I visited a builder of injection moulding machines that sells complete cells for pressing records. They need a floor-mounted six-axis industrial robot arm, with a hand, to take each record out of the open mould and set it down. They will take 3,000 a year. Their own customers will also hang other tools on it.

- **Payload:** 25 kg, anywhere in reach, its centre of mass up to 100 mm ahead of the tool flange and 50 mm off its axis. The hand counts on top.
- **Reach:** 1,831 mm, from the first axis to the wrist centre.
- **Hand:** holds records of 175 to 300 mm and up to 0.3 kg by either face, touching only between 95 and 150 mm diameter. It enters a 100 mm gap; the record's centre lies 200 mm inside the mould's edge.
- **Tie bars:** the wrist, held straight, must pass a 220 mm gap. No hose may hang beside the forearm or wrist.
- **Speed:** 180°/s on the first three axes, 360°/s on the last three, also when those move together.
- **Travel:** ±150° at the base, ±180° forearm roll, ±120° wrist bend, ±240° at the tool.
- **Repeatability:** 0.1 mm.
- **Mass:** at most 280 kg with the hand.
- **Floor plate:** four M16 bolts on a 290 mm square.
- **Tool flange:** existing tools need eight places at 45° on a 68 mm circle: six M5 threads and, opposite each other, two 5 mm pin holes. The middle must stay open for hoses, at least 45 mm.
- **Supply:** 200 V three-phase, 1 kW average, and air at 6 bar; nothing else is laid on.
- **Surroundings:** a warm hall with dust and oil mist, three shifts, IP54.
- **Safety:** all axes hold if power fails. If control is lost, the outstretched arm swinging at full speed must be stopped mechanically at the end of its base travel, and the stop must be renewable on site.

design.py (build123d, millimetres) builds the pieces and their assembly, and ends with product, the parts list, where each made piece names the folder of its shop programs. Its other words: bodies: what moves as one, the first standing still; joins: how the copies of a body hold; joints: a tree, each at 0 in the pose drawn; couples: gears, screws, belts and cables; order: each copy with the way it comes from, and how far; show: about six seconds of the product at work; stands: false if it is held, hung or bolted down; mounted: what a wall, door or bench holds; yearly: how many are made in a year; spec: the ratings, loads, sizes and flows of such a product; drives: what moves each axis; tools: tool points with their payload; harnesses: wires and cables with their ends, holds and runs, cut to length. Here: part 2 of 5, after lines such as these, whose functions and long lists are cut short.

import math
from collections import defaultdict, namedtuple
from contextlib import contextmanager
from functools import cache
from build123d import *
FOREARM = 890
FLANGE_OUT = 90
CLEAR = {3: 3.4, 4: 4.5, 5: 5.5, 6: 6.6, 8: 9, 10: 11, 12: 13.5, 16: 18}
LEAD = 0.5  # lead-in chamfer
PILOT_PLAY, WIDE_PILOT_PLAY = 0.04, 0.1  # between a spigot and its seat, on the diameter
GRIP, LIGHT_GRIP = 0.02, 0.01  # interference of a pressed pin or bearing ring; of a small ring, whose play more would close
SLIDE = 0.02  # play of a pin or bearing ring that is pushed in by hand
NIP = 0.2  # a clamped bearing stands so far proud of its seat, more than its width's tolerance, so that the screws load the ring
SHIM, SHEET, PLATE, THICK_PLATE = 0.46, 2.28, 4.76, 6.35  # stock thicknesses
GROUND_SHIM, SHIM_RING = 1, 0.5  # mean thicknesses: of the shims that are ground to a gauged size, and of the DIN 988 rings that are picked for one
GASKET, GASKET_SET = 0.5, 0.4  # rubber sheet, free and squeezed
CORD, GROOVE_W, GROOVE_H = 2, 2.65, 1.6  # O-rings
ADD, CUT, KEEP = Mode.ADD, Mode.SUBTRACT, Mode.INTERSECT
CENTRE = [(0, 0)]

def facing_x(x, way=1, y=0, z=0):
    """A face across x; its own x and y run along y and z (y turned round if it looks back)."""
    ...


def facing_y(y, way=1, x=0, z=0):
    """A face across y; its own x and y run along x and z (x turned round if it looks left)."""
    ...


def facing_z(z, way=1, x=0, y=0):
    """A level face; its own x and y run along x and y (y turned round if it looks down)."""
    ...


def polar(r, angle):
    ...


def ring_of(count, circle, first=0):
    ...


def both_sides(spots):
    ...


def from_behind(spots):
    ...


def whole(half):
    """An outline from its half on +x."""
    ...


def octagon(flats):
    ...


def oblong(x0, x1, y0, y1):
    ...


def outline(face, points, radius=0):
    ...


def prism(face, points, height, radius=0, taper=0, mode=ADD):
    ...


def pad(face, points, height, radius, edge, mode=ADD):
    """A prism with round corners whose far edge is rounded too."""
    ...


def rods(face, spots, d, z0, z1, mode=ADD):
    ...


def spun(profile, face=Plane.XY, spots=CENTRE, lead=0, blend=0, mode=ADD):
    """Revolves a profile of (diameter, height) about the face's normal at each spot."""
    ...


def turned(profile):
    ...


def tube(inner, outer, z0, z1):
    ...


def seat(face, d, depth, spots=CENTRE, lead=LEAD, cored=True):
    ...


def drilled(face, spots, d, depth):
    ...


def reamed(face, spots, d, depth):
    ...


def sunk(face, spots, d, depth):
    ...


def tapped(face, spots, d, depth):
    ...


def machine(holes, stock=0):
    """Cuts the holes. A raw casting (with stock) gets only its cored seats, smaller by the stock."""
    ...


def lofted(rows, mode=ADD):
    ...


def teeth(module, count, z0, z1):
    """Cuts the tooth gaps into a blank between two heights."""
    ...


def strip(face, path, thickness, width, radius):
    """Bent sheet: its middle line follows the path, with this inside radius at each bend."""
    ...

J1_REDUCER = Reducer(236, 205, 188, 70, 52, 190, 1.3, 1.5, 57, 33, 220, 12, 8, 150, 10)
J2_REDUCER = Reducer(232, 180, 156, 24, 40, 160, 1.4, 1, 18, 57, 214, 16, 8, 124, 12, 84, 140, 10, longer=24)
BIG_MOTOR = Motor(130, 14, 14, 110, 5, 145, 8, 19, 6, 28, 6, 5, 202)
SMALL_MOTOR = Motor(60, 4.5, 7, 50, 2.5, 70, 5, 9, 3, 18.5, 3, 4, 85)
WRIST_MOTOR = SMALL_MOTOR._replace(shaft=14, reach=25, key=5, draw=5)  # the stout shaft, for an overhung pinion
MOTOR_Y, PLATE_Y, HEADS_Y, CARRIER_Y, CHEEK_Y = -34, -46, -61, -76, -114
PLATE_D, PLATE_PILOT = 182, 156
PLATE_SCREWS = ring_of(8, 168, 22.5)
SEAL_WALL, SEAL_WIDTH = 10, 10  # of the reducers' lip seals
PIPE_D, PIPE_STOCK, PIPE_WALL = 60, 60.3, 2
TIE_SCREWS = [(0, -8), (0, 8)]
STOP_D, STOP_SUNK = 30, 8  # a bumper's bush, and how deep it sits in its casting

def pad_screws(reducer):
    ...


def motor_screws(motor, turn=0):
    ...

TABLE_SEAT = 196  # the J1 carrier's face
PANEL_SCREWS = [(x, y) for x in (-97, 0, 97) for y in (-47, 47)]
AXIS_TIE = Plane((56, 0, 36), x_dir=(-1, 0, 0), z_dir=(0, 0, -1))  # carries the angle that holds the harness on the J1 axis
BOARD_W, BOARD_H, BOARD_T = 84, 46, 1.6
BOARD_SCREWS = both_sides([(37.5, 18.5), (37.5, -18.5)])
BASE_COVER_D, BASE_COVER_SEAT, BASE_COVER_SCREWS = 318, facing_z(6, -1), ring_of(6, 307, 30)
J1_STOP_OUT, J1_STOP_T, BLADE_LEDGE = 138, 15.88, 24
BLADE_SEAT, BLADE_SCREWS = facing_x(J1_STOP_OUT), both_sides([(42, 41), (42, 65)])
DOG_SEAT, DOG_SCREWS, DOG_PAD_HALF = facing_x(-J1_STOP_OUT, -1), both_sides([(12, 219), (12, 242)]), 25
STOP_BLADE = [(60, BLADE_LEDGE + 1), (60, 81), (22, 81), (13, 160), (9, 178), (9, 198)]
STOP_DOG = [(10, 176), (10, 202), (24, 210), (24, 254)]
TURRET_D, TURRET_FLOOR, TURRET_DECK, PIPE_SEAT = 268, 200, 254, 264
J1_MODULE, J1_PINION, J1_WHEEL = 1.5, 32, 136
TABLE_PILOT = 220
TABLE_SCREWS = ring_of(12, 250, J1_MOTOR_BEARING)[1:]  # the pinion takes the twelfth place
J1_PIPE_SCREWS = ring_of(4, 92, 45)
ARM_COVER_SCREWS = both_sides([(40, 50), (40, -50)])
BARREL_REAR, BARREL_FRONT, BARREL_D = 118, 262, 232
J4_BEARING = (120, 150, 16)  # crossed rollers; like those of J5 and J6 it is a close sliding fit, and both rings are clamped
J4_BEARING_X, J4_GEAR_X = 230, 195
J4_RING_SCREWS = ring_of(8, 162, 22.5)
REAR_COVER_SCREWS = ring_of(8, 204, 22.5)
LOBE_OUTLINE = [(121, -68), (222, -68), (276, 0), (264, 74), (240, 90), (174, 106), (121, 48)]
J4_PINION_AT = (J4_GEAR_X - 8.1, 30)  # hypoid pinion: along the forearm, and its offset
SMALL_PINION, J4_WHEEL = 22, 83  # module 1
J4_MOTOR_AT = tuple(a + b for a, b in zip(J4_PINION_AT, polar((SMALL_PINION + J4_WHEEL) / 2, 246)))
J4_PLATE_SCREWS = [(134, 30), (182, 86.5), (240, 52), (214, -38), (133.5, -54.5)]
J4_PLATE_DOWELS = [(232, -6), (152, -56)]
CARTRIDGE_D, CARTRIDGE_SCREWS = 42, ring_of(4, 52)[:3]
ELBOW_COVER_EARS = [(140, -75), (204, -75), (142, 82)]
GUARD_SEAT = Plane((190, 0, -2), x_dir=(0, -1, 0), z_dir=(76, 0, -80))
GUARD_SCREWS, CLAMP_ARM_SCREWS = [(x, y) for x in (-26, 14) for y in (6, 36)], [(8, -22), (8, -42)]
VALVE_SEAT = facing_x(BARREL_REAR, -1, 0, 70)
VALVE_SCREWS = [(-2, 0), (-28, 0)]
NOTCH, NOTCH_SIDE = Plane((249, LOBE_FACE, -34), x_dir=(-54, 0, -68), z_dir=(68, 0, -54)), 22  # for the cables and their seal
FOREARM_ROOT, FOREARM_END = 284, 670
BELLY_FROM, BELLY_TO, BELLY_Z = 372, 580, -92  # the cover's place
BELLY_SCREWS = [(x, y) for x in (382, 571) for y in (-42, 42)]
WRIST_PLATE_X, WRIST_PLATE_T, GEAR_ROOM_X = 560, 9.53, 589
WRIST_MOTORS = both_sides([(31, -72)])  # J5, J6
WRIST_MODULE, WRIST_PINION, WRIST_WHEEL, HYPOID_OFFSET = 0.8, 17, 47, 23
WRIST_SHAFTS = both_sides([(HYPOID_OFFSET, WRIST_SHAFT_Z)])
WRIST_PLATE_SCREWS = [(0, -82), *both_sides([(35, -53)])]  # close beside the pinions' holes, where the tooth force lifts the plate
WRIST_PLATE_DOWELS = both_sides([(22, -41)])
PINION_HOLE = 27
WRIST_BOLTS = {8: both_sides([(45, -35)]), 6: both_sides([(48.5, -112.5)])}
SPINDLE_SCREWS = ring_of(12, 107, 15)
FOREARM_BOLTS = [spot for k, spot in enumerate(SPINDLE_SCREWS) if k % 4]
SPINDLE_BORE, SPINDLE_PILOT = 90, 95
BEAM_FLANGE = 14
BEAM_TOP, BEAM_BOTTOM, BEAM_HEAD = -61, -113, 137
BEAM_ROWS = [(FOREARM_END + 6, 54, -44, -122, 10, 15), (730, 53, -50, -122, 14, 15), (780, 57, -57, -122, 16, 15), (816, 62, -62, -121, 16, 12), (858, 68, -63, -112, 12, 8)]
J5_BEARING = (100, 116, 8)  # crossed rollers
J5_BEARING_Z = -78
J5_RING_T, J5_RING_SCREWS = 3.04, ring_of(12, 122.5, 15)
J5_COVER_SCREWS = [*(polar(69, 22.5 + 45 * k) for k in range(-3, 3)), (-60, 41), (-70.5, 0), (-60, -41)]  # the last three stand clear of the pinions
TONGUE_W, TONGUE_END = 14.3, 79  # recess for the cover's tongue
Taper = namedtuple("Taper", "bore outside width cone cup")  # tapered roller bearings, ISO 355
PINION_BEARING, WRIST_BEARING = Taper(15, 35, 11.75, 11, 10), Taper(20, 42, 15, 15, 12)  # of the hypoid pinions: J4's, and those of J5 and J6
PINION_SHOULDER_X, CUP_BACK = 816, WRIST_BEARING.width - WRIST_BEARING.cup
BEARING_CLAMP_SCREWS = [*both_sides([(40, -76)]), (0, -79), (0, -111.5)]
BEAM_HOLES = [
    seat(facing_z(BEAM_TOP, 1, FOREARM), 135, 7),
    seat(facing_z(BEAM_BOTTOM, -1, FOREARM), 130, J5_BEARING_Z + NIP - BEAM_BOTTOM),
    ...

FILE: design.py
def make_wrist_beam(stock=0):
    with BuildPart() as beam:
        lofted([(x, 56, -22, -123, 8, 16) for x in (FOREARM_END - stock, FOREARM_END + BEAM_FLANGE)])
        lofted(BEAM_ROWS)
        levels = [(BEAM_BOTTOM - stock, 0), (BEAM_BOTTOM + 6, 0), (BEAM_TOP - 12, 12), (BEAM_TOP - 2, 7), (BEAM_TOP + stock, 7)]
        loft([outline(facing_z(z, 1, FOREARM), octagon(BEAM_HEAD + more), 16) for z, more in levels], ruled=True)
        prism(facing_z(BEAM_BOTTOM - stock), oblong(FOREARM - BEAM_HEAD / 2 - 2, FOREARM, -90, 90), -20, mode=CUT)
        lofted([(FOREARM_END + 8, 30, -26, -60, 6, 4), (720, 26, -50, -60, 4, 4)])
        rods(facing_x(FOREARM_END, 1, 0, 6), CENTRE, 70, -10, 60, CUT)  # the conduit's trough
        for y, z in WRIST_BOLTS[6]:  # scallops for the lower bolts
            spun([(0, 0), (20, 0), (20, 36), (4, 60), (0, 60)], facing_x(FOREARM_END + BEAM_FLANGE), [(y + math.copysign(3.5, y), z - 2.5)], mode=CUT)
        lofted([(FOREARM_END - 10, 40, -50, -69, 6, 6), (750, 40, -58, -69, 5, 5)], CUT)  # cored
        pad(facing_y(58, 1, 834, -86), oblong(-4, 4, -10, 10), 10, 3, 1.5)  # carries the zero mark
        if not stock:
            prism(facing_z(BEAM_BOTTOM, 1, FOREARM), oblong(-TONGUE_END, -50, -TONGUE_W / 2, TONGUE_W / 2), -20, TONGUE_W / 2 - 0.01, mode=CUT)
        machine(BEAM_HOLES, stock)
    return beam.part


# ---------------------------------------------------------------- tilting body
J6_HOUSING, J6_REAR, J6_FRONT, J6_CAP_H = 120, 28, 74, 9.53
J6_CAP_END = J6_FRONT + J6_CAP_H
J6_FACE = J6_FRONT - NIP  # the cap bears on the bearing; an O-ring round that closes the gap
DISC_D, DISC_BOTTOM, DISC_SEAT, DISC_TOP = 126, -60, -58, -42
J6_BEARING = (90, 106, 8)  # crossed rollers
J6_CAP_SCREWS = ring_of(8, 118, 22.5)
# Eleven screws clamp the disc all round: seven from above, and four from below where the J6 housing stands over it
DISC_SCREWS, DISC_WASHERS = [polar(55.5, 180 + 35 * k) for k in range(-3, 4)], DISC_TOP - 1
FRONT_SCREWS, FRONT_HEADS = [polar(53.5, angle) for angle in (-45, -15, 15, 45)], -62
DISC_PIN_R, DISC_PIN_ANGLE, WRIST_PIN_IN = 53.5, 60, 6  # the spindle's rim centres the disc, and a diamond pin between two blind holes clocks it
DISC_PIN = polar(DISC_PIN_R, DISC_PIN_ANGLE)
CONDUIT_RING_SCREWS = [polar(46, angle) for angle in (0, 45, 90, 135, 180)]
J6_PLUG = Plane(Rot(-45, 0, 0) * Pos(52, -8, J6_HOUSING / 2))
TILT_HOLES = [
    seat(facing_z(DISC_BOTTOM, -1), 120 + PILOT_PLAY, DISC_SEAT - DISC_BOTTOM, cored=False),
    seat(facing_z(DISC_SEAT, -1), 94, 15, lead=0),
    seat(facing_z(-43, -1), 86, 4.5, lead=0, cored=False),
    drilled(facing_z(DISC_SEAT, -1), DISC_SCREWS, CLEAR[5], DISC_TOP - DISC_SEAT),
    sunk(facing_z(DISC_TOP + 2), DISC_SCREWS, 10.5, DISC_TOP + 2 - DISC_WASHERS),
    tapped(facing_z(DISC_SEAT, -1), FRONT_SCREWS, 5, 11),
    reamed(facing_z(DISC_SEAT, -1), [polar(DISC_PIN_R, -DISC_PIN_ANGLE)], 5 + SLIDE, WRIST_PIN_IN + 1),
    seat(facing_x(J6_FACE), J6_BEARING[1] + 5, GROOVE_H - NIP, lead=0),
    seat(facing_x(J6_FRONT - GROOVE_H), J6_BEARING[1] + SLIDE, J6_BEARING[2] - GROOVE_H, lead=0.3),
    seat(facing_x(J6_FRONT - 8), 101, 30.5, lead=0),
    seat(facing_x(35.5), 68, 6, lead=0),
    seat(facing_x(29.5), 58, 6, lead=0),
    tapped(facing_x(J6_FACE), J6_CAP_SCREWS, 4, 10),
    tapped(facing_x(J6_REAR, -1), CONDUIT_RING_SCREWS, 4, 7.5),
    sunk(J6_PLUG, CENTRE, 14, 3),
    tapped(J6_PLUG.offset(-3), CENTRE, 8, 9),
]


def make_tilting_body(stock=0):
    with BuildPart() as body:
        with BuildPart(mode=ADD) as housing:
            prism(facing_x(J6_REAR), octagon(J6_HOUSING), J6_FACE - J6_REAR + stock, 8)
            fillet(housing.faces().sort_by(Axis.X)[0].edges(), 3)
        spun([(0, DISC_BOTTOM - stock), (DISC_D, DISC_BOTTOM - stock), (DISC_D, DISC_TOP - 3), (DISC_D - 5, DISC_TOP), (101, DISC_TOP), (94, -35), (86, -33), (0, -33)])
        prism(facing_z(DISC_BOTTOM - stock), oblong(50, J6_FACE + stock, -20, 20), 3 + stock)
        for side in (1, -1):  # gussets
            prism(facing_y(side * 43 + 4, -1), [(-4, -44), (J6_REAR + 3, -44), (J6_REAR + 3, -8), (20, -24)], 8)
        machine(TILT_HOLES, stock)
    return body.part


# ---------------------------------------------------------------- turned pieces
KEY_RISE = {3: 1.4, 5: 2.3, 6: 2.8, 8: 3.3}  # DIN 6885 keyways
Key = namedtuple("Key", "shaft width height length sunk start round_ends")


def grooved(d, z):
    """A stretch of a rising outer profile: the O-ring's groove round z."""
    return [(d, z - GROOVE_W / 2), (d - 2 * GROOVE_H, z - GROOVE_W / 2), (d - 2 * GROOVE_H, z + GROOVE_W / 2), (d, z + GROOVE_W / 2)]


def keyway(bore, width, z0, z1):
    prism(facing_z(z0), oblong(0, bore / 2 + KEY_RISE[width], -width / 2, width / 2), z1 - z0, mode=CUT)


TABLE_TOP = 210
TABLE = [
    (J1_REDUCER.nose + 2 * SEAL_WALL, 168), (TURRET_D, 168), (TURRET_D, TURRET_FLOOR), (TABLE_PILOT - WIDE_PILOT_PLAY, TURRET_FLOOR), *grooved(TABLE_PILOT - WIDE_PILOT_PLAY, 205), (TABLE_PILOT - WIDE_PILOT_PLAY, TABLE_TOP),
    (128, TABLE_TOP), (128, 220), (115 + SLIDE, 220), (115 + SLIDE, 207), (107, 207), (107, TABLE_SEAT), (J1_REDUCER.carrier + PILOT_PLAY, TABLE_SEAT), (J1_REDUCER.carrier + PILOT_PLAY, 183),
    (J1_REDUCER.nose + 4, 183), (J1_REDUCER.nose + 4, 179), (J1_REDUCER.nose + 2 * SEAL_WALL, 179),
]
TABLE_HOLES = [
    sunk(facing_z(168, -1), [(x, -y) for x, y in TABLE_SCREWS], 14, 12),
    drilled(facing_z(180, -1), [(x, -y) for x, y in TABLE_SCREWS], CLEAR[8], 20),
    drilled(facing_z(TABLE_SEAT, -1), pad_screws(J1_REDUCER), CLEAR[10], TABLE_TOP - TABLE_SEAT),
]


def make_j1_table():
    with BuildPart() as table:
        turned(TABLE)
        machine(TABLE_HOLES)
    return table.part


def tip_d(module, count):
    return module * (count + 2)


CENTRE_GEAR_TEETH = [(J1_MODULE, J1_REDUCER.sun, 182, 194), (J1_MODULE, J1_WHEEL, 226, 240)]
CENTRE_GEAR = [
    (66, 182), (tip_d(J1_MODULE, J1_REDUCER.sun), 182), (tip_d(J1_MODULE, J1_REDUCER.sun), 194), (80, 194), (80, 207), (90 + GRIP, 207), (90 + GRIP, 220), (97, 220), (97, 226),
    (tip_d(J1_MODULE, J1_WHEEL), 226), (tip_d(J1_MODULE, J1_WHEEL), 240), (81, 240), (81, 243), (75 + GRIP, 243), (75 + GRIP, 252.5), (66, 252.5),
]


def make_centre_gear():
    with BuildPart() as gear:
        turned(CENTRE_GEAR)
        for rim in CENTRE_GEAR_TEETH:
            teeth(*rim)
    return gear.part


# Pinions that sit on a motor's keyed shaft and are drawn on by an axial screw; heights as on the motor
Pinion = namedtuple("Pinion", "motor module count face end hub neck taper", defaults=(0,))
J1_INPUT = Pinion(BIG_MOTOR, J1_MODULE, J1_PINION, 16, -75, 32, 30)
ARM_INPUT = Pinion(BIG_MOTOR, J2_REDUCER.module, J2_REDUCER.sun, 12, -56, 32, 15)
J4_INPUT = Pinion(SMALL_MOTOR, 1, SMALL_PINION, 15, -24, 18, None)
WRIST_INPUT = Pinion(WRIST_MOTOR, WRIST_MODULE, WRIST_PINION, 11, -51, 25, 11, taper=4.8)  # the hub tapers, to let the hob run out


def pinion_profile(pinion):
    motor, top = pinion.motor, pinion.end + pinion.face
    floor, relief = -motor.reach - 1, motor.shaft + 2 * KEY_RISE[motor.key] + 0.6
    nose = [(pinion.hub - 1.8 * pinion.taper, floor - 4)] * bool(pinion.taper) + [(pinion.hub, floor - 4 + pinion.taper)]
    neck = [(pinion.neck, top), (pinion.neck, floor - 4), *nose] if pinion.neck else [(pinion.hub, top)]
    return [
        (CLEAR[motor.draw], pinion.end), (tip_d(pinion.module, pinion.count), pinion.end), (tip_d(pinion.module, pinion.count), top), *neck, (pinion.hub, -motor.shoulder),
        (motor.shaft + 0.02, -motor.shoulder), (motor.shaft + 0.02, floor + 2), (relief, floor + 2), (relief, floor), (CLEAR[motor.draw], floor),
    ]


def motor_pinion(pinion):
    motor = pinion.motor
    with BuildPart() as gear:
        turned(pinion_profile(pinion))
        teeth(pinion.module, pinion.count, pinion.end, pinion.end + pinion.face)
        keyway(motor.shaft, motor.key, -motor.reach, -motor.shoulder)
    return gear.part


def make_j1_pinion():
    return motor_pinion(J1_INPUT)


def make_input_gear():
    return motor_pinion(ARM_INPUT)


def make_j4_pinion():
    return motor_pinion(J4_INPUT)


def make_wrist_pinion():
    return motor_pinion(WRIST_INPUT)


PLATE_H, PLATE_SPIGOT, PLATE_RIM = MOTOR_Y - PLATE_Y, PLATE_PILOT - PILOT_PLAY, 11  # it sits metal to metal; the spigot is a rim round the carrier's screws, with an O-ring
PLATE_GROOVE = -PLATE_H - 7.5
MOTOR_PLATE = [
    (BIG_MOTOR.pilot + PILOT_PLAY, 0), (BIG_MOTOR.pilot + PILOT_PLAY, -PLATE_H - 1.5), (144, -PLATE_H - 1.5), (144, -PLATE_H - PLATE_RIM), (PLATE_SPIGOT, -PLATE_H - PLATE_RIM),
    *grooved(PLATE_SPIGOT, PLATE_GROOVE), (PLATE_SPIGOT, -PLATE_H), (PLATE_D, -PLATE_H), (PLATE_D, -1), (PLATE_D - 2, 0),
]
MOTOR_PLATE_HOLES = [
    sunk(Plane.XY, PLATE_SCREWS, 10.5, 6.5),
    drilled(facing_z(-6.5), PLATE_SCREWS, CLEAR[6], PLATE_H - 6.5),
    tapped(Plane.XY, motor_screws(BIG_MOTOR), 8, PLATE_H + 1),
]


def make_motor_plate():
    with BuildPart() as plate:
        turned(MOTOR_PLATE)
        machine(MOTOR_PLATE_HOLES)
    return plate.part


# Pieces on the J4 axis: their z is the elbow's x
J4_GEAR_BACK = 209
SPINDLE_END = J4_GEAR_BACK + GROUND_SHIM
J4_JOURNAL, J5_JOURNAL, J6_JOURNAL = (size[0] - SLIDE / 2 for size in (J4_BEARING, J5_BEARING, J6_BEARING))
J4_SPINDLE = [
    (SPINDLE_BORE, 121), (95, 121), (95, SPINDLE_END), (J4_JOURNAL, SPINDLE_END), (J4_JOURNAL, J4_BEARING_X + J4_BEARING[2]), (125, J4_BEARING_X + J4_BEARING[2]), (125, BARREL_FRONT + 2),
    (158, BARREL_FRONT + 2), (158, 277), (146, FOREARM_ROOT), (SPINDLE_PILOT - WIDE_PILOT_PLAY, FOREARM_ROOT), (SPINDLE_PILOT - WIDE_PILOT_PLAY, FOREARM_ROOT + 4), (SPINDLE_BORE, FOREARM_ROOT + 4),
]
J4_SPINDLE_HOLES = [
    drilled(facing_z(FOREARM_ROOT), FOREARM_BOLTS, 7.8, FOREARM_ROOT - SPINDLE_END),
    tapped(facing_z(SPINDLE_END, -1), [(x, -y) for x, y in SPINDLE_SCREWS[::4]], 6, 14),
]


def make_j4_spindle():
    with BuildPart() as spindle:
        turned(J4_SPINDLE)
        machine(J4_SPINDLE_HOLES)
    return spindle.part


def flat_ring(inner, outer, thickness, spots, d):
    with BuildPart() as ring:
        spun(tube(inner, outer, 0, thickness))
        rods(Plane.XY, spots, d, 0, thickness, CUT)
    return ring.part


def make_j4_bearing_ring():
    return flat_ring(139, 174, PLATE, J4_RING_SCREWS, CLEAR[5])


def make_j5_bearing_ring():
    return flat_ring(111.5, 129.5, J5_RING_T, J5_RING_SCREWS, CLEAR[3])


REAR_COVER_X = BARREL_REAR - 7
J4_PIPE_SCREWS = ring_of(4, 128, 45)
REAR_TIE_DOWN = 63
REAR_TIE_SCREWS = [(y, -REAR_TIE_DOWN) for _, y in TIE_SCREWS]
REAR_COVER = [
    (92, REAR_COVER_X), (222, REAR_COVER_X), (226, REAR_COVER_X + 2), (226, BARREL_REAR), (184 - WIDE_PILOT_PLAY, BARREL_REAR), *grooved(184 - WIDE_PILOT_PLAY, 123), (184 - WIDE_PILOT_PLAY, 129),
    (115, 129), (115, 121), (99, 121), (99, 119), (92, 119),
]
REAR_COVER_HOLES = [
    drilled(facing_z(REAR_COVER_X, -1), REAR_COVER_SCREWS, CLEAR[6], 7),
    tapped(facing_z(REAR_COVER_X, -1), J4_PIPE_SCREWS, 4, 10),
    tapped(facing_z(REAR_COVER_X, -1), [(y, x) for x, y in REAR_TIE_SCREWS], 5, 9),
]


def make_rear_cover():
    with BuildPart() as cover:
        turned(REAR_COVER)
        machine(REAR_COVER_HOLES)
    return cover.part


J1_PIPE_LENGTH, J4_PIPE_LENGTH = 212, 280
J1_PIPE_TOP = PIPE_SEAT + SHEET + 50  # it stands above its flange, under the J2 motor, to give the harness length to twist in
PIPE_BORE, PIPE_NOSE, PIPE_TAPER = PIPE_STOCK - 2 * PIPE_WALL, 58, 3  # the nose is smaller than the seals' lips
J1_PIPE = [(PIPE_BORE, 0), (PIPE_NOSE, 0), (PIPE_D, PIPE_TAPER), (PIPE_D, J1_PIPE_LENGTH), (PIPE_BORE, J1_PIPE_LENGTH)]
J4_PIPE = [  # both ends of its bore are eased for the conduit
    (PIPE_BORE, 4), (58.6, 0), (PIPE_D - SLIDE, 0), (PIPE_D - SLIDE, J4_PIPE_LENGTH - PIPE_TAPER), (PIPE_NOSE, J4_PIPE_LENGTH), (57.4, J4_PIPE_LENGTH), (PIPE_BORE, J4_PIPE_LENGTH - 2),
]


def make_j1_pipe():
    return spacer(J1_PIPE, 0)


def make_j4_pipe():
    return spacer(J4_PIPE, 0)


def make_j1_pipe_flange():
    with BuildPart() as flange:
        add(flat_plate(oblong(-41, 41, -41, 41), 10, SHEET, J1_PIPE_SCREWS, CLEAR[4]))
        rods(Plane.XY, CENTRE, PIPE_D + 0.2, 0, SHEET, CUT)
    return flange.part


J4_FLANGE_HOLES = [tapped(facing_z(PLATE), CONDUIT_RING_SCREWS, 4, PLATE)]

def make_j4_pipe_flange(stock=0):
    with BuildPart() as flange:
        add(flat_ring(PIPE_D + 0.2, 142, PLATE, J4_PIPE_SCREWS, CLEAR[4]))
        prism(Plane.XY, oblong(-14, 14, -47, 0), PLATE, 5, mode=CUT)  # the wrist cables pass here
        rods(Plane.XY, REAR_TIE_SCREWS, CLEAR[5], 0, PLATE, CUT)
        machine(J4_FLANGE_HOLES, stock)
    return flange.part


# Each hypoid pinion runs in two tapered roller bearings, back to back, which a lock nut draws onto a spacer; z = 0 is the front one's front face, and the head lies above.
# The fitter faces that spacer to set the preload. Shims set each pair to the mounting distances marked on it, within 0.02: the pinion by one under its shoulder
# (J4: under the cartridge's flange), the ring gear by one between it and its bearing. All are drawn at their mean sizes
J4_SPAN, WRIST_SPAN, CARTRIDGE_IN = 26, 45, 19
LockNut = namedtuple("LockNut", "piece number bore face outside height")  # DIN 981
J4_NUT, WRIST_NUT = LockNut("Bearing nut", 2, PINION_BEARING.bore, 21, 25, 5), LockNut("Wrist bearing nut", 4, WRIST_BEARING.bore, 26, 32, 6)
LOCK_THREAD = {nut.bore: nut.height + 0.5 for nut in (J4_NUT, WRIST_NUT)}
PINION_SEAT, CARTRIDGE_END = PINION_BEARING.outside - GRIP, -CARTRIDGE_IN - 5
CARTRIDGE = [
    (PINION_SEAT, CARTRIDGE_END), (63, CARTRIDGE_END), (63, -CARTRIDGE_IN), (CARTRIDGE_D - PILOT_PLAY, -CARTRIDGE_IN), (CARTRIDGE_D - PILOT_PLAY, -1), (PINION_SEAT, -1),
    (PINION_SEAT, -PINION_BEARING.width), (28, -PINION_BEARING.width), (28, PINION_BEARING.width - J4_SPAN), (PINION_SEAT, PINION_BEARING.width - J4_SPAN),
]
CARTRIDGE_HOLES = [drilled(facing_z(CARTRIDGE_END, -1), CARTRIDGE_SCREWS, CLEAR[5], 5)]
# The drive shafts' bearings stand proud by more than their stacks can lose to tolerance and heat; the fitter faces the long spacers until both stand level
STACK_NIP = 0.7
SHAFT_BEARING, SHAFT_BEARING_X = (25, 42, 9), FOREARM_END - STACK_NIP
SPACER_D = WRIST_BEARING.outside - 0.1
INNER_SPACER = tube(PINION_BEARING.bore + 0.2, 20.5, 0, J4_SPAN - 2 * PINION_BEARING.cone)
PINION_SLEEVE = tube(WRIST_BEARING.bore + 0.2, 26, 0, WRIST_SPAN - 2 * WRIST_BEARING.cone)
SHORT_SPACER = tube(35, SPACER_D, 0, WRIST_SPAN - 2 * WRIST_BEARING.width)
LONG_SPACER = tube(38, SPACER_D, 0, PINION_SHOULDER_X - WRIST_SPAN + CUP_BACK - SHAFT_BEARING_X - SHAFT_BEARING[2])


def make_pinion_cartridge():
    with BuildPart() as cartridge:
        turned(CARTRIDGE)
        machine(CARTRIDGE_HOLES)
    return cartridge.part


def make_cartridge_shim():
    return flat_ring(CARTRIDGE_D + 0.3, 63, GROUND_SHIM, CARTRIDGE_SCREWS, CLEAR[5])


# The ring gears of J4 and J5 sit solid on their spindles. The gear shim sets the backlash; the spindle shim, under the screws, is then ground to leave 0.02 of nip on the bearing
def make_j4_gear_shim():
    return spacer(tube(J4_BEARING[0] + 0.3, 132, 0, GROUND_SHIM), 0)


def make_j4_spindle_shim():
    return flat_ring(96, J4_BEARING[0] - 1, GROUND_SHIM, SPINDLE_SCREWS, CLEAR[6])


def make_j5_gear_shim():
    return spacer(tube(J5_BEARING[0] + 0.3, J5_SHOULDER, 0, GROUND_SHIM), 0)


def make_j5_spindle_shim():
    return flat_ring(J5_NOSE + 1, J5_BEARING[0] - 1, GROUND_SHIM, J5_GEAR_SCREWS + [J5_GEAR_PIN], CLEAR[6])


def spacer(profile, lead=0.3):
    with BuildPart() as ring:
        spun(profile, lead=lead)
    return ring.part


def make_inner_spacer():
    return spacer(INNER_SPACER, 0)


def make_pinion_sleeve():
    return spacer(PINION_SLEEVE)


def make_short_spacer():
    return spacer(SHORT_SPACER)


def make_long_spacer():
    return spacer(LONG_SPACER, 0)


PINION_JOURNAL, PINION_TAIL, J4_HUB = PINION_BEARING.bore + LIGHT_GRIP, 10, 10
J4_WHEEL_BORE = PINION_JOURNAL - GRIP  # the press fit carries the peak torque; a key backs it
J4_WHEEL_BLANK = [(J4_WHEEL_BORE, 0), (23, 0), (23, 2), (tip_d(1, J4_WHEEL), 2), (tip_d(1, J4_WHEEL), J4_HUB), (J4_WHEEL_BORE, J4_HUB)]
WRIST_WHEEL_BLANK = [(PINION_TAIL + 0.02, 0), (tip_d(WRIST_MODULE, WRIST_WHEEL), 0), (tip_d(WRIST_MODULE, WRIST_WHEEL), 9), (18, 9), (18, 20), (PINION_TAIL + 0.02, 20)]
WRIST_WHEEL_X, CROSS_PIN, WHEEL_PIN_Z = 592, 3, 15
SOCKET_BACK = WRIST_SPAN + LOCK_THREAD[WRIST_BEARING.bore] + 0.5  # the drive shaft stands clear of the nut: its pin carries torque only
SHAFT_LENGTH = PINION_SHOULDER_X - SOCKET_BACK - WRIST_WHEEL_X
SOCKET_PIN_Z = SHAFT_LENGTH - 9
SHAFT_NOSE_D, SHAFT_NOSE_Z = 15, SHAFT_LENGTH - 25
DRIVE_SHAFT = [  # stout, as the wheel overhangs its bearing
    (0, 0), (PINION_TAIL, 0), (PINION_TAIL, 20), (SHAFT_BEARING[0], 20), (SHAFT_BEARING[0], SHAFT_NOSE_Z), (SHAFT_NOSE_D, SHAFT_NOSE_Z), (SHAFT_NOSE_D, SHAFT_LENGTH),
    (PINION_TAIL + 0.02, SHAFT_LENGTH), (PINION_TAIL + 0.02, SHAFT_LENGTH - 20), (0, SHAFT_LENGTH - 20),
]


def cross_hole(z, d, grip=0):
    return reamed(facing_x(d / 2, 1, 0, z), CENTRE, CROSS_PIN - grip, d)


def make_j4_wheel():
    with BuildPart() as wheel:
        turned(J4_WHEEL_BLANK)
        teeth(1, J4_WHEEL, 2, J4_HUB)
        keyway(J4_KEY.shaft, J4_KEY.width, 0, J4_HUB)
    return wheel.part


def make_wrist_wheel():
    with BuildPart() as wheel:
        turned(WRIST_WHEEL_BLANK)
        teeth(WRIST_MODULE, WRIST_WHEEL, 0, 9)
        machine([cross_hole(WHEEL_PIN_Z, 18)])
    return wheel.part


SHAFT_HOLES = [cross_hole(WHEEL_PIN_Z, PINION_TAIL, GRIP), cross_hole(SOCKET_PIN_Z, SHAFT_NOSE_D, GRIP)]


def make_drive_shaft():
    with BuildPart() as shaft:
        turned(DRIVE_SHAFT)
        machine(SHAFT_HOLES)
    return shaft.part


# Pieces on the J5 axis, at their heights in the wrist
BEVEL_BEARING = Taper(30, 47, 12, 12, 9)  # two, back to back
BEVEL_BACK, BEVEL_SPAN = 55, 26
BEVEL_TOP = -BEVEL_BACK - SHIM_RING
BEVEL_BOTTOM = BEVEL_TOP - BEVEL_SPAN
J5_GEAR_HEADS = -75
J5_GEAR_PIN, *J5_GEAR_SCREWS = ring_of(10, 76)
J5_NOSE, J5_SHOULDER, J5_SPINDLE_SEAT = 58, 105, J5_BEARING_Z + J5_BEARING[2]
BEVEL_SEAT = BEVEL_BEARING.outside - GRIP
J5_SPINDLE = [
    (BEVEL_SEAT, -80), (J5_NOSE - SLIDE, -80), (J5_NOSE - SLIDE, J5_SPINDLE_SEAT), (J5_SHOULDER, J5_SPINDLE_SEAT), (J5_SHOULDER, -67.5), (120, -67.5), (120, DISC_SEAT), (BEVEL_SEAT, DISC_SEAT),
    (BEVEL_SEAT, BEVEL_TOP - BEVEL_BEARING.width), (41, BEVEL_TOP - BEVEL_BEARING.width), (41, BEVEL_BOTTOM + BEVEL_BEARING.width), (BEVEL_SEAT, BEVEL_BOTTOM + BEVEL_BEARING.width),
]
BEVEL_SPACER = tube(BEVEL_BEARING.bore + 0.2, 35, 0, BEVEL_SPAN - 2 * BEVEL_BEARING.cone)  # takes the draw screw's pull, and sets the preload
J5_SPINDLE_HOLES = [
    tapped(facing_z(DISC_SEAT), DISC_SCREWS, 5, DISC_SEAT - J5_SPINDLE_SEAT),
    reamed(facing_z(DISC_SEAT), [DISC_PIN], 5 - GRIP, WRIST_PIN_IN + 0.5),
    sunk(facing_z(J5_SPINDLE_SEAT, -1), FRONT_SCREWS, 9, FRONT_HEADS - J5_SPINDLE_SEAT),
    drilled(facing_z(FRONT_HEADS, -1), FRONT_SCREWS, CLEAR[5], DISC_SEAT - FRONT_HEADS),
    tapped(facing_z(J5_SPINDLE_SEAT, -1), J5_GEAR_SCREWS, 6, DISC_SEAT - J5_SPINDLE_SEAT),
    reamed(facing_z(J5_SPINDLE_SEAT, -1), [J5_GEAR_PIN], 6 - GRIP, WRIST_PIN_IN + 0.5),
]


def make_bevel_spacer():
    return spacer(BEVEL_SPACER, 0)


def make_j5_spindle():
    with BuildPart() as spindle:
        turned(J5_SPINDLE)
        machine(J5_SPINDLE_HOLES)
    return spindle.part


# Straight bevel pair; each gear's cone has its apex at the origin, which is the wrist centre, and opens upward.
BEVEL_MODULE, BEVEL_FACE, J5_BEVEL, J6_BEVEL = 2, 9, 44, 48
BEVEL_CONE = BEVEL_MODULE * math.hypot(J5_BEVEL, J6_BEVEL) / 2
BEVEL_TIP, BEVEL_ROOT = 1.7, -2.1
BEVEL_BACKLASH = 0.06  # of the pair: 4 minutes of arc at the flange, and room for 0.08 of run-out
BEVEL_TOE = 1 - BEVEL_FACE / BEVEL_CONE


def on_cone(count, height, part=1):
    """Diameter and height of a point so far above the pitch cone, at that part of the cone's length."""
    sine = BEVEL_MODULE * count / 2 / BEVEL_CONE
    cosine = math.sqrt(1 - sine ** 2)
    return 2 * part * (BEVEL_CONE * sine + height * cosine), part * (BEVEL_CONE * cosine - height * sine)


def bevel_rim(count):
    d, z = on_cone(count, BEVEL_TIP, BEVEL_TOE)
    return [(d - 7, z + 3.5), (d, z), on_cone(count, BEVEL_TIP), on_cone(count, -3)]


def bevel_flank(count, steps=5):
    """Points on one flank of a gap at the heel, from the root up: the 20 degree involute of the back cone."""
    pitch_r, pressure = BEVEL_CONE * count / (J5_BEVEL + J6_BEVEL - count), math.radians(20)
    points = []
    for k in range(steps + 1):
        height = BEVEL_ROOT + (BEVEL_TIP + 0.3 - BEVEL_ROOT) * k / steps
        roll = math.acos(pitch_r * math.cos(pressure) / (pitch_r + height))
        half = (math.pi * BEVEL_MODULE + BEVEL_BACKLASH) / 4 / pitch_r + math.tan(roll) - roll - math.tan(pressure) + pressure
        d, z = on_cone(count, height)
        points.append(Vector(*polar(d / 2, math.degrees(half * (pitch_r + height) / (d / 2))), z))
    return points


def bevel_gap(count, part):
    """The gap's section square to the pitch cone, at that part of its length."""
    d, z = on_cone(count, 0)
    near = [point * (part * BEVEL_CONE ** 2 / point.dot(Vector(d / 2, 0, z))) for point in bevel_flank(count)]
    far = [Vector(p.X, -p.Y, p.Z) for p in near[::-1]]
    return Wire([Edge.make_spline(near), Edge.make_line(near[-1], far[0]), Edge.make_spline(far), Edge.make_line(far[-1], near[0])])


def bevel_teeth(count):
    with BuildPart() as gap:
        loft([Face(bevel_gap(count, part)) for part in (BEVEL_TOE - 0.01, 1.01)], ruled=True)
    with PolarLocations(0, count):
        add(gap.part, mode=CUT)


J5_RIM, J6_RIM = bevel_rim(J5_BEVEL), bevel_rim(J6_BEVEL)
J6_HUB_END = 101
BEVEL_KEY = Key(24, 8, 7, 16, 4, 83.5, True)  # the ring gear's press fit carries 200 N m; the key backs it
BEVEL_JOURNAL, BEVEL_TAIL, BEVEL_STEP, BEVEL_END = BEVEL_BEARING.bore + LIGHT_GRIP, BEVEL_KEY.shaft + 0.03, 1 - BEVEL_BOTTOM, J6_HUB_END - 0.5
J5_BEVEL_BLANK = [(0, J5_RIM[0][1]), *J5_RIM, (64, BEVEL_BACK), (BEVEL_JOURNAL, BEVEL_BACK), (BEVEL_JOURNAL, BEVEL_STEP), (BEVEL_TAIL, BEVEL_STEP), (BEVEL_TAIL, BEVEL_END), (0, BEVEL_END)]
J5_BEVEL_HOLES = [tapped(facing_z(BEVEL_END), CENTRE, 10, 18)]
J6_BEARING_X = J6_FRONT - J6_BEARING[2]
J6_GEAR_BACK = J6_BEARING_X - SHIM
PASSAGE = 52
J6_GEAR_SCREWS = ring_of(8, 68, 22.5)
J6_BEVEL_BLANK = [(PASSAGE, 29), (56, 29), (56, J6_RIM[0][1]), *J6_RIM, (J6_RIM[-1][0], 59.5), (95, 59.5), (95, J6_GEAR_BACK), (58, J6_GEAR_BACK), (58, J6_BEARING_X - 5), (PASSAGE, J6_BEARING_X - 5)]
J6_BEVEL_HOLES = [sunk(facing_z(J6_RIM[0][1], -1), J6_GEAR_SCREWS, 7.5, 48 - J6_RIM[0][1]), drilled(facing_z(48, -1), J6_GEAR_SCREWS, CLEAR[4], J6_GEAR_BACK - 48)]


def make_key(key, narrower=0):
    """As it lies in its shaft, on +x."""
    half = (key.width - narrower) / 2
    with BuildPart() as piece:
        prism(facing_x(key.shaft / 2 - key.sunk, 1, 0, key.start), oblong(-half, half, 0, key.length), key.height, (half - 0.1) * key.round_ends)
    return piece.part


def make_j5_bevel_gear():
    with BuildPart() as gear:
        spun(J5_BEVEL_BLANK, lead=0.3)
        bevel_teeth(J5_BEVEL)
        add(make_key(BEVEL_KEY, GRIP), mode=CUT)
        machine(J5_BEVEL_HOLES)
    return gear.part


def make_j6_shim():
    return flat_ring(58.4, 95, SHIM, J6_GEAR_SCREWS, CLEAR[4])


def make_j6_bevel_gear():
    with BuildPart() as gear:
        spun(J6_BEVEL_BLANK, lead=0.3)
        bevel_teeth(J6_BEVEL)
        machine(J6_BEVEL_HOLES)
    return gear.part


TOOL_CIRCLE = 68
TOOL_SCREWS, TOOL_PINS = [polar(TOOL_CIRCLE / 2, angle) for angle in (-45, 0, 45, 135, 180, 225)], ring_of(2, TOOL_CIRCLE, 90)
FLANGE_D, CLAMP_RECESS = 82, 56
FLANGE_SHAFT = [
    (PASSAGE, J6_BEARING_X - 4), (58 - SLIDE / 2, J6_BEARING_X - 4), (58 - SLIDE / 2, J6_BEARING_X + NIP), (J6_JOURNAL, J6_BEARING_X + NIP), (J6_JOURNAL, J6_FRONT), (95, J6_FRONT), (95, 85),
    (FLANGE_D, 85), (FLANGE_D, FLANGE_OUT), (CLAMP_RECESS, FLANGE_OUT), (CLAMP_RECESS, FLANGE_OUT - 12), (PASSAGE, FLANGE_OUT - 12),
]
FLANGE_HOLES = [tapped(facing_z(FLANGE_OUT), TOOL_SCREWS, 5, 11), reamed(facing_z(FLANGE_OUT), TOOL_PINS, 5 + SLIDE, WRIST_PIN_IN + 1), tapped(facing_z(J6_BEARING_X + NIP, -1), J6_GEAR_SCREWS, 4, 8.5)]


def make_flange_shaft():
    with BuildPart() as shaft:
        turned(FLANGE_SHAFT)
        machine(FLANGE_HOLES)
    return shaft.part


J6_CAP_HOLES = [
    seat(facing_z(J6_CAP_H), 106, 6),
    seat(facing_z(J6_CAP_H - 6), 101, J6_CAP_H - 6, lead=0),
    sunk(facing_z(J6_CAP_H), J6_CAP_SCREWS, 7.5, 4),
    drilled(facing_z(J6_CAP_H - 4), J6_CAP_SCREWS, CLEAR[4], J6_CAP_H - 4),
]


def j6_cap_blank():
    return flat_plate(octagon(J6_HOUSING), 8, J6_CAP_H, CENTRE, 99)


def make_j6_cap():
    with BuildPart() as cap:
        add(j6_cap_blank())
        machine(J6_CAP_HOLES)
    return cap.part


# ---------------------------------------------------------------- plates and sheet
MOTOR_PLATE_T = THICK_PLATE
J4_PLATE_OUTLINE = [(125, -63), (212, -63), (250, -4), (250, 56), (230, 82), (176, 97), (125, 42)]
J4_PLATE_TOP = facing_z(MOTOR_PLATE_T, 1, -J4_MOTOR_AT[0], J4_MOTOR_AT[1])
J4_PLATE_HOLES = [
    seat(J4_PLATE_TOP, SMALL_MOTOR.pilot + PILOT_PLAY, MOTOR_PLATE_T),
    tapped(J4_PLATE_TOP, motor_screws(SMALL_MOTOR), 5, MOTOR_PLATE_T),
    reamed(facing_z(MOTOR_PLATE_T), from_behind(J4_PLATE_DOWELS), 5 + SLIDE, MOTOR_PLATE_T),
    seat(facing_z(0, -1, -J4_PINION_AT[0], J4_PINION_AT[1]), 28, 3, lead=0, cored=False),  # room for the lock nut
]
WRIST_PLATE_OUTLINE = [(60.5, -35), (60.5, -98), (55, -103)]
WRIST_MOTOR_SCREWS = [(y + u, z + v) for y, z in WRIST_MOTORS for u, v in motor_screws(SMALL_MOTOR)]
WRIST_PLATE_HOLES = [  # the motors' seats are blind, so that the forearm's pad closes the oil bath all round the pinions' holes
    seat(facing_z(0, -1), WRIST_MOTOR.pilot + PILOT_PLAY, 3, [(y, -z) for y, z in WRIST_MOTORS], cored=False),
    tapped(facing_z(0, -1), [(y, -z) for y, z in WRIST_MOTOR_SCREWS + WRIST_PLATE_SCREWS], 5, WRIST_PLATE_T),
    reamed(facing_z(0, -1), [(y, -z) for y, z in WRIST_PLATE_DOWELS], 5 + SLIDE, WRIST_PLATE_T),
]


def make_j4_motor_plate(stock=0):
    with BuildPart() as plate:
        prism(Plane.XY, from_behind(J4_PLATE_OUTLINE), MOTOR_PLATE_T, 4)
        rods(Plane.XY, from_behind(J4_PLATE_SCREWS), CLEAR[5], 0, MOTOR_PLATE_T, CUT)
        machine([h._replace(depth=h.depth + stock) for h in J4_PLATE_HOLES], stock)
    return plate.part


def make_wrist_motor_plate(stock=0):
    with BuildPart() as plate:
        prism(Plane.XY, whole(WRIST_PLATE_OUTLINE), WRIST_PLATE_T, 3)
        rods(Plane.XY, WRIST_MOTORS, PINION_HOLE, 0, WRIST_PLATE_T, CUT)
        machine(WRIST_PLATE_HOLES, stock)
    return plate.part


def flat_plate(points, radius, thickness, spots, d):
    with BuildPart() as plate:
        prism(Plane.XY, points, thickness, radius)
        rods(Plane.XY, spots, d, 0, thickness, CUT)
    return plate.part


def make_base_cover():
    """With a weep hole under the pipe"""
    return flat_ring(4, BASE_COVER_D, SHEET, BASE_COVER_SCREWS, CLEAR[4])


J5_COVER_HALF = [*octagon(BEAM_HEAD)[:3], (-BEAM_HEAD / 2, 41)]


def j5_lid(thickness):
    with BuildPart() as lid:
        prism(Plane.XY, J5_COVER_HALF + [(x, -y) for x, y in J5_COVER_HALF[::-1]], thickness, 16)
        prism(Plane.XY, oblong(1 - TONGUE_END, -50, 1 - TONGUE_W / 2, TONGUE_W / 2 - 1), thickness, 6)
        rods(Plane.XY, J5_COVER_SCREWS, CLEAR[4], 0, thickness, CUT)
    return lid.part


def make_j5_cover():
    return j5_lid(SHEET)


GASKET_BORE = 126


def make_j5_gasket():
    with BuildPart() as gasket:
        add(j5_lid(GASKET))
        rods(Plane.XY, CENTRE, GASKET_BORE, 0, GASKET, CUT)
    return gasket.part


J4_GASKET_WINDOWS = [(J4_PINION_AT, 92), (J4_MOTOR_AT, 30), *((at, 5.5) for at in J4_PLATE_DOWELS), *((at, CLEAR[4]) for at in ELBOW_COVER_EARS)]


def make_forearm_gasket():
    with BuildPart() as gasket:
        add(flat_plate(oblong(BELLY_FROM + 0.3, BELLY_TO - 0.3, -67.3, 67.3), 1, GASKET, BELLY_SCREWS, CLEAR[5]))
        prism(Plane.XY, oblong(BELLY_FROM + 19, WRIST_PLATE_X + 1, -62.5, 62.5), GASKET, 1, mode=CUT)
    return gasket.part


def make_j4_gasket():
    """Lies under the motor plate and under the elbow cover's rim."""
    with BuildPart() as gasket:
        add(flat_plate(from_behind(LOBE_OUTLINE), 7, GASKET, from_behind(J4_PLATE_SCREWS), CLEAR[5]))
        rods(Plane.XY, from_behind(ELBOW_COVER_EARS), 18, 0, GASKET)
        for at, d in J4_GASKET_WINDOWS:
            rods(Plane.XY, from_behind([at]), d, 0, GASKET, CUT)
    return gasket.part


CLAMP_OUTLINE = [(45, -69), (45, -100), (33.5, -117)]


def make_bearing_clamp():
    """Takes the thrust of both hypoid pinions, through the bearings' outer rings and their spacers."""
    with BuildPart() as clamp:
        add(flat_plate(whole(CLAMP_OUTLINE), 3, THICK_PLATE, BEARING_CLAMP_SCREWS, CLEAR[5]))
        rods(Plane.XY, WRIST_SHAFTS, 32, 0, THICK_PLATE, CUT)
    return clamp.part


def cable_slot(wider, z0, z1, mode):
    prism(facing_z(z0), oblong(-20 - wider, 20 + wider, -90, 25 + wider), z1 - z0, 18 + wider, mode=mode)


def make_arm_cover():
    with BuildPart() as cover:
        add(flat_plate(oblong(-49, 49, -60, 60), 9, SHEET, ARM_COVER_SCREWS, CLEAR[5]))
        cable_slot(0, 0, SHEET, CUT)
    return cover.part


# Connector panel: x to the robot's right, y up
SOCKET_AT, SOCKET_CUTOUT, SOCKET_SCREWS = (46, -16), (82, 35), both_sides([(51.5, 16), (51.5, -16)])  # housing size 16 B
BATTERY_AT, BATTERY_CUTOUT, BATTERY_SCREWS = (-52, -1), (60, 60), both_sides([(34, 20), (34, -20)])
AIR_PORT_AT, EARTH_AT = (68, 24), (3, 24)
SIGNAL_AT, SIGNAL_SCREWS = (35, 25), ring_of(4, 29, 45)  # M23 flange socket
PANEL_OUTLINE, PANEL_WINDOW = oblong(-106, 106, -56, 56), oblong(-92, 92, -41, 41)


def shifted(spots, by):
    return [(x + by[0], y + by[1]) for x, y in spots]


PANEL_HOLES = [tapped(facing_z(PLATE), shifted(SOCKET_SCREWS, SOCKET_AT) + shifted(BATTERY_SCREWS, BATTERY_AT) + [EARTH_AT], 4, PLATE), tapped(facing_z(PLATE), shifted(SIGNAL_SCREWS, SIGNAL_AT), 3, PLATE)]


def make_connector_panel(stock=0):
    with BuildPart() as panel:
        add(flat_plate(PANEL_OUTLINE, 8, PLATE, PANEL_SCREWS, CLEAR[5]))
        for (x, y), (wide, high) in ((SOCKET_AT, SOCKET_CUTOUT), (BATTERY_AT, BATTERY_CUTOUT)):
            prism(Plane.XY, oblong(x - wide / 2, x + wide / 2, y - high / 2, y + high / 2), PLATE, 3, mode=CUT)
        rods(Plane.XY, [AIR_PORT_AT], 14.5, 0, PLATE, CUT)
        rods(Plane.XY, [SIGNAL_AT], 20, 0, PLATE, CUT)
        machine(PANEL_HOLES, stock)
    return panel.part


def make_panel_gasket():
    with BuildPart() as gasket:
        add(flat_plate(PANEL_OUTLINE, 8, GASKET, PANEL_SCREWS, CLEAR[5]))
        prism(Plane.XY, PANEL_WINDOW, GASKET, 10, mode=CUT)
    return gasket.part


def make_encoder_board():
    """Shares 5 V and the backup battery out to the six encoders, and earths their screens through its screws"""
    return flat_plate(oblong(-BOARD_W / 2, BOARD_W / 2, -BOARD_H / 2, BOARD_H / 2), 0, BOARD_T, BOARD_SCREWS, 3.2)


# Bent sheets: the middle line in x and z, the width along y
Bent = namedtuple("Bent", "path y0 y1 radius thickness", defaults=(SHEET,))
TIE_REACH, TIE_RISE, TIE_NECK, TIE_NOTCH = 30, 8, 8, 8
TIE_BRACKET = Bent([(-7, SHEET / 2), (10, SHEET / 2), (17, TIE_RISE - SHEET / 2), (TIE_REACH + 10, TIE_RISE - SHEET / 2)], -14, 14, 2.5)
ANGLE_REACH, ANGLE_RISE = 14, 16
TIE_ANGLE = Bent([(-7, SHEET / 2), (ANGLE_REACH, SHEET / 2), (ANGLE_REACH, ANGLE_RISE + 9)], -14, 14, 2.5)
J1_BUNDLE, AXIS_ANGLE_RISE = 25, 18  # the leg rises beside its boss, half the bundle from the J1 axis
AXIS_ANGLE_REACH = AXIS_TIE.origin.X - (J1_BUNDLE + SHEET) / 2 - 0.3
AXIS_ANGLE = Bent([(-9, SHEET / 2), (AXIS_ANGLE_REACH, SHEET / 2), (AXIS_ANGLE_REACH, -AXIS_ANGLE_RISE - 9)], -16, 16, 2.5)
GUARD_FROM, GUARD_TO, GUARD_LEFT, GUARD_TIP_LEFT = 57, -8, 84, 48  # backward along the neck's underside; the left edge, and where it ends
GUARD_ON_NECK = [GUARD_SEAT.from_local_coords((0, along, PLATE / 2)) for along in (GUARD_FROM, GUARD_TO)]
MOTOR_GUARD = Bent([(-92, -36), (-84, -72), (-50, -90), (20, -90), (96, -72), *((p.X, p.Z) for p in GUARD_ON_NECK)], -30, GUARD_LEFT, 8, PLATE)
CLAMP_AT, CLAMP_SCREWS = (CLAMP_ARM_SCREWS[0][0], -102), [(0, -16.5), (0, 16.5)]  # DIN 3015-1 group 3; far enough out for the loop to clear both edges of the lower arm
CLAMP_ARM_HOLES = [tapped(facing_z(PLATE), shifted(CLAMP_SCREWS, CLAMP_AT), 6, PLATE)]
VALVE_DECK = 100
DECK_MIDDLE, DECK_FRONT, DECK_STEP, DECK_REAR, DECK_TAIL, DECK_EDGES = VALVE_DECK - THICK_PLATE / 2, 90, -14, -106, -222, (221, 206)
VALVE_BRACKET = Bent([(BARREL_REAR - THICK_PLATE / 2, 58), (BARREL_REAR - THICK_PLATE / 2, DECK_MIDDLE), (DECK_TAIL, DECK_MIDDLE)], -10, DECK_EDGES[0], 8, THICK_PLATE)
DECK_OUTLINE = [
    (140, VALVE_BRACKET.y0), (140, 60), (DECK_FRONT, 60), (DECK_FRONT, DECK_EDGES[0]), (DECK_STEP, DECK_EDGES[0]), (DECK_STEP, DECK_EDGES[1]), (DECK_REAR, DECK_EDGES[1]),
    (DECK_REAR, 144), (-208, 144), (DECK_TAIL, 120), (20, VALVE_BRACKET.y0),
]
VALVE_BANK_AT, VALVE_ROWS, REGULATOR_X = (36, 151), (-31, 31), -66
REGULATORS_AT = [(REGULATOR_X, VALVE_BANK_AT[1] + y) for y in VALVE_ROWS]
VALVE_BANK_SCREWS, REGULATOR_SCREWS = [(x, y) for x in (-36, 36) for y in VALVE_ROWS], [(-26, 0), (26, 0)]
HOLDER, HOLDER_SCREWS = Plane(Pos(-186, 116, VALVE_DECK) * Rot(0, 0, 60)), [(0, -22), (0, 22)]  # for the conduit's rear end
FILTER_SEATS = [facing_y(y, 1, x, DECK_MIDDLE) for x, y in zip((10, -94), DECK_EDGES)]
DECK_HOLES = [tapped(face, CENTRE, 3, 9) for face in FILTER_SEATS]


def bent(sheet):
    strip(facing_y(sheet.y1, -1), sheet.path, sheet.thickness, sheet.y1 - sheet.y0, sheet.radius)


def make_tie_bracket():
    with BuildPart() as bracket:
        bent(TIE_BRACKET)
        rods(Plane.XY, TIE_SCREWS, CLEAR[5], 0, SHEET, CUT)
        for side in (1, -1):  # notches that keep the tie in place
            prism(Plane.XY, oblong(TIE_REACH - TIE_NOTCH / 2, TIE_REACH + TIE_NOTCH / 2, side * TIE_NECK, side * 20), TIE_RISE + 1, 1.5, mode=CUT)
    return bracket.part


def notched_angle(sheet, reach, rise):
    with BuildPart() as angle:
        bent(sheet)
        rods(Plane.XY, TIE_SCREWS, CLEAR[5], 0, SHEET, CUT)
        for side in (1, -1):
            prism(facing_x(reach - 3), oblong(side * TIE_NECK, side * 20, rise - TIE_NOTCH / 2, rise + TIE_NOTCH / 2), 6, 1.5, mode=CUT)
    return angle.part


def make_tie_angle():
    return notched_angle(TIE_ANGLE, ANGLE_REACH, ANGLE_RISE)


def make_axis_angle():
    """Holds the harness upright on the J1 axis, under the pipe."""
    return notched_angle(AXIS_ANGLE, AXIS_ANGLE_REACH, -AXIS_ANGLE_RISE)


def make_motor_guard():
    with BuildPart() as guard:
        bent(MOTOR_GUARD)
        prism(GUARD_SEAT, [(-GUARD_LEFT, GUARD_FROM - 12), (-GUARD_TIP_LEFT, GUARD_TO), (-GUARD_LEFT, GUARD_TO)], PLATE, mode=CUT)
        rods(GUARD_SEAT, GUARD_SCREWS, CLEAR[6], -1, PLATE + 1, CUT)
    return guard.part


def make_clamp_arm(stock=0):
    x, y = CLAMP_AT
    with BuildPart() as arm:
        add(flat_plate(oblong(x - 15, x + 15, y - 27, GUARD_TO - 3), 4, PLATE, CLAMP_ARM_SCREWS, CLEAR[6]))
        machine(CLAMP_ARM_HOLES, stock)
    return arm.part

def make_valve_bracket(stock=0):
    with BuildPart() as bracket:
        bent(VALVE_BRACKET)
        prism(Plane.XY, DECK_OUTLINE, VALVE_DECK, 6, mode=KEEP)
        rods(VALVE_SEAT, VALVE_SCREWS, CLEAR[8], -1, THICK_PLATE + 1, CUT)
        rods(facing_z(VALVE_DECK), shifted(VALVE_BANK_SCREWS, VALVE_BANK_AT) + [p for at in REGULATORS_AT for p in shifted(REGULATOR_SCREWS, at)], CLEAR[4], -THICK_PLATE, 0, CUT)
        rods(HOLDER, HOLDER_SCREWS, CLEAR[4], -THICK_PLATE, 0, CUT)
        machine(DECK_HOLES, stock)
    return bracket.part


# ---------------------------------------------------------------- stop, rubber and plastic
BUMPER_H = 19
STOP_BUSH = [(CLEAR[10], -STOP_SUNK), (STOP_D, -STOP_SUNK), (STOP_D, BUMPER_H), (34, BUMPER_H), (34, BUMPER_H + 3), (17.5, BUMPER_H + 3), (17.5, 0), (CLEAR[10], 0)]
BUMPER = [(STOP_D - 1, 0), (48, 0), (46, BUMPER_H - 2), (42, BUMPER_H), (STOP_D - 0.6, BUMPER_H)]
CONDUIT_D, CONDUIT_RING_D, CONDUIT_RING_T, CONDUIT_RING_BORE, CONDUIT_RING_ROUND = 43, 106, 8, 50, 3
CONDUIT_RING_HOLES = [drilled(facing_z(CONDUIT_RING_T), CONDUIT_RING_SCREWS, CLEAR[4], CONDUIT_RING_T)]
GUIDE_BORE, GUIDE_MOUTH, GUIDE_FLARE, GUIDE_THROAT, GUIDE_L, GUIDE_FLANGE, GUIDE_FLAT = 56, 72, 64, 18, 49, 4, 31.5
CONDUIT_GUIDE = [
    (GUIDE_BORE, GUIDE_THROAT), (GUIDE_BORE, 5), (61, 0), (CONDUIT_RING_D, 0), (CONDUIT_RING_D, GUIDE_FLANGE), (62, GUIDE_FLANGE), (62, 26), (78, 46), (78, GUIDE_L), (GUIDE_MOUTH, GUIDE_L),
]
GUIDE_HOLES = [drilled(facing_z(GUIDE_FLANGE), CONDUIT_RING_SCREWS, CLEAR[4], GUIDE_FLANGE)]
PIPE_GROMMET = [(54, -3), (PIPE_D - 0.4, -3), (PIPE_D, 0), (57.8, 0), (57.5, 14), (52, 14), (51, 0)]
HOSE_D = 6
BLADE_HOLES, DOG_HOLES = ([drilled(facing_z(J1_STOP_T), spots, 12.5, J1_STOP_T)] for spots in (BLADE_SCREWS, DOG_SCREWS))  # close holes: the screws work in shear


def stop_plate(half, holes, stock):
    with BuildPart() as plate:
        prism(Plane.XY, whole(half), J1_STOP_T, 6)
        machine(holes, stock)
    return plate.part


def make_stop_blade(stock=0):
    return stop_plate(STOP_BLADE, BLADE_HOLES, stock)


def make_stop_dog(stock=0):
    return stop_plate(STOP_DOG, DOG_HOLES, stock)


def make_stop_bush():
    return spacer(STOP_BUSH, LEAD)


def make_bumper():
    return spacer(BUMPER, 0)


def make_pipe_grommet():
    return spacer(PIPE_GROMMET, 0)


# Rubber or closed-cell foam shuts each opening by which cables enter a room with plugs, and sealant fills the bundle there; each is drawn free, larger than its opening
BUNG_T, BUNG_HOLE = 12, 24
COLLAR_T, COLLAR_HOLE, COLLAR_CABLES = 5, 12, (0, -38)
NOTCH_SEAL_T, NOTCH_SQUEEZE, NOTCH_CABLES = 12, 3, (0, 12.5)


def make_pipe_bung():
    """Grips the harness on the J1 axis."""
    return spacer(tube(BUNG_HOLE, PIPE_BORE + 1.7, 0, BUNG_T), 0)


def make_notch_seal():
    return flat_plate(oblong(-NOTCH_SIDE / 2 - NOTCH_SQUEEZE, NOTCH_SIDE / 2 + NOTCH_SQUEEZE, 0, NOTCH_SIDE + NOTCH_SQUEEZE), 1, NOTCH_SEAL_T, [NOTCH_CABLES], 10)


def make_pipe_collar():
    """Between the J4 pipe and the rear cover; it closes round the wrist's cables."""
    return flat_ring(PIPE_D - 1, 96, COLLAR_T, [COLLAR_CABLES], COLLAR_HOLE)


def make_conduit_ring(stock=0):
    """Behind the J6 housing: the conduit turns in it, and bends over its rounded edge."""
    with BuildPart() as ring:
        spun(tube(CONDUIT_RING_BORE, CONDUIT_RING_D, 0, CONDUIT_RING_T))
        if not stock:
            fillet(ring.edges().filter_by(GeomType.CIRCLE).group_by(SortBy.RADIUS)[0], CONDUIT_RING_ROUND)
        prism(Plane.XY, [(-60, -7), (-36, -7), (-24, -30), (24, -30), (36, -7), (60, -7), (60, -60), (-60, -60)], CONDUIT_RING_T, 3, mode=CUT)
        machine(CONDUIT_RING_HOLES, stock)
    return ring.part


def make_conduit_guide():
    """A bell mouth on the J4 pipe, through which the conduit slides; the flange's flat leaves room for the wrist's cables."""
    with BuildPart() as guide:
        with BuildSketch(Plane.XZ):
            with BuildLine():
                wall = Polyline(*((d / 2, z) for d, z in CONDUIT_GUIDE))
                RadiusArc(wall @ 1, wall @ 0, -GUIDE_FLARE)
            make_face()
        revolve(axis=Axis.Z)
        prism(Plane.XY, oblong(-60, 60, -60, -GUIDE_FLAT), GUIDE_FLANGE, mode=CUT)
        machine(GUIDE_HOLES)
    return guide.part


def make_line_clamp():
    return spacer(tube(CONDUIT_D - 1.3, CLAMP_RECESS + 1.2, 0, 12), LEAD)


# ---------------------------------------------------------------- gripper, in the flange's frame
ADAPTER_H, ADAPTER_D, ADAPTER_SKIRT, ADAPTER_BORE = 12, 88, 3, 24  # the skirt centres it on the flange's rim
HEAD_X, HEAD_D, HEAD_BORE, HEAD_T, CORE_D = 386, 156, 88, 9.53, 136
BAR_TOP, BAR_H, BAR_W = -14, 28, 30
BAR_START, BAR_END, BAR_BOTTOM = FLANGE_OUT + ADAPTER_H, HEAD_X - HEAD_BORE / 2, BAR_TOP - BAR_H
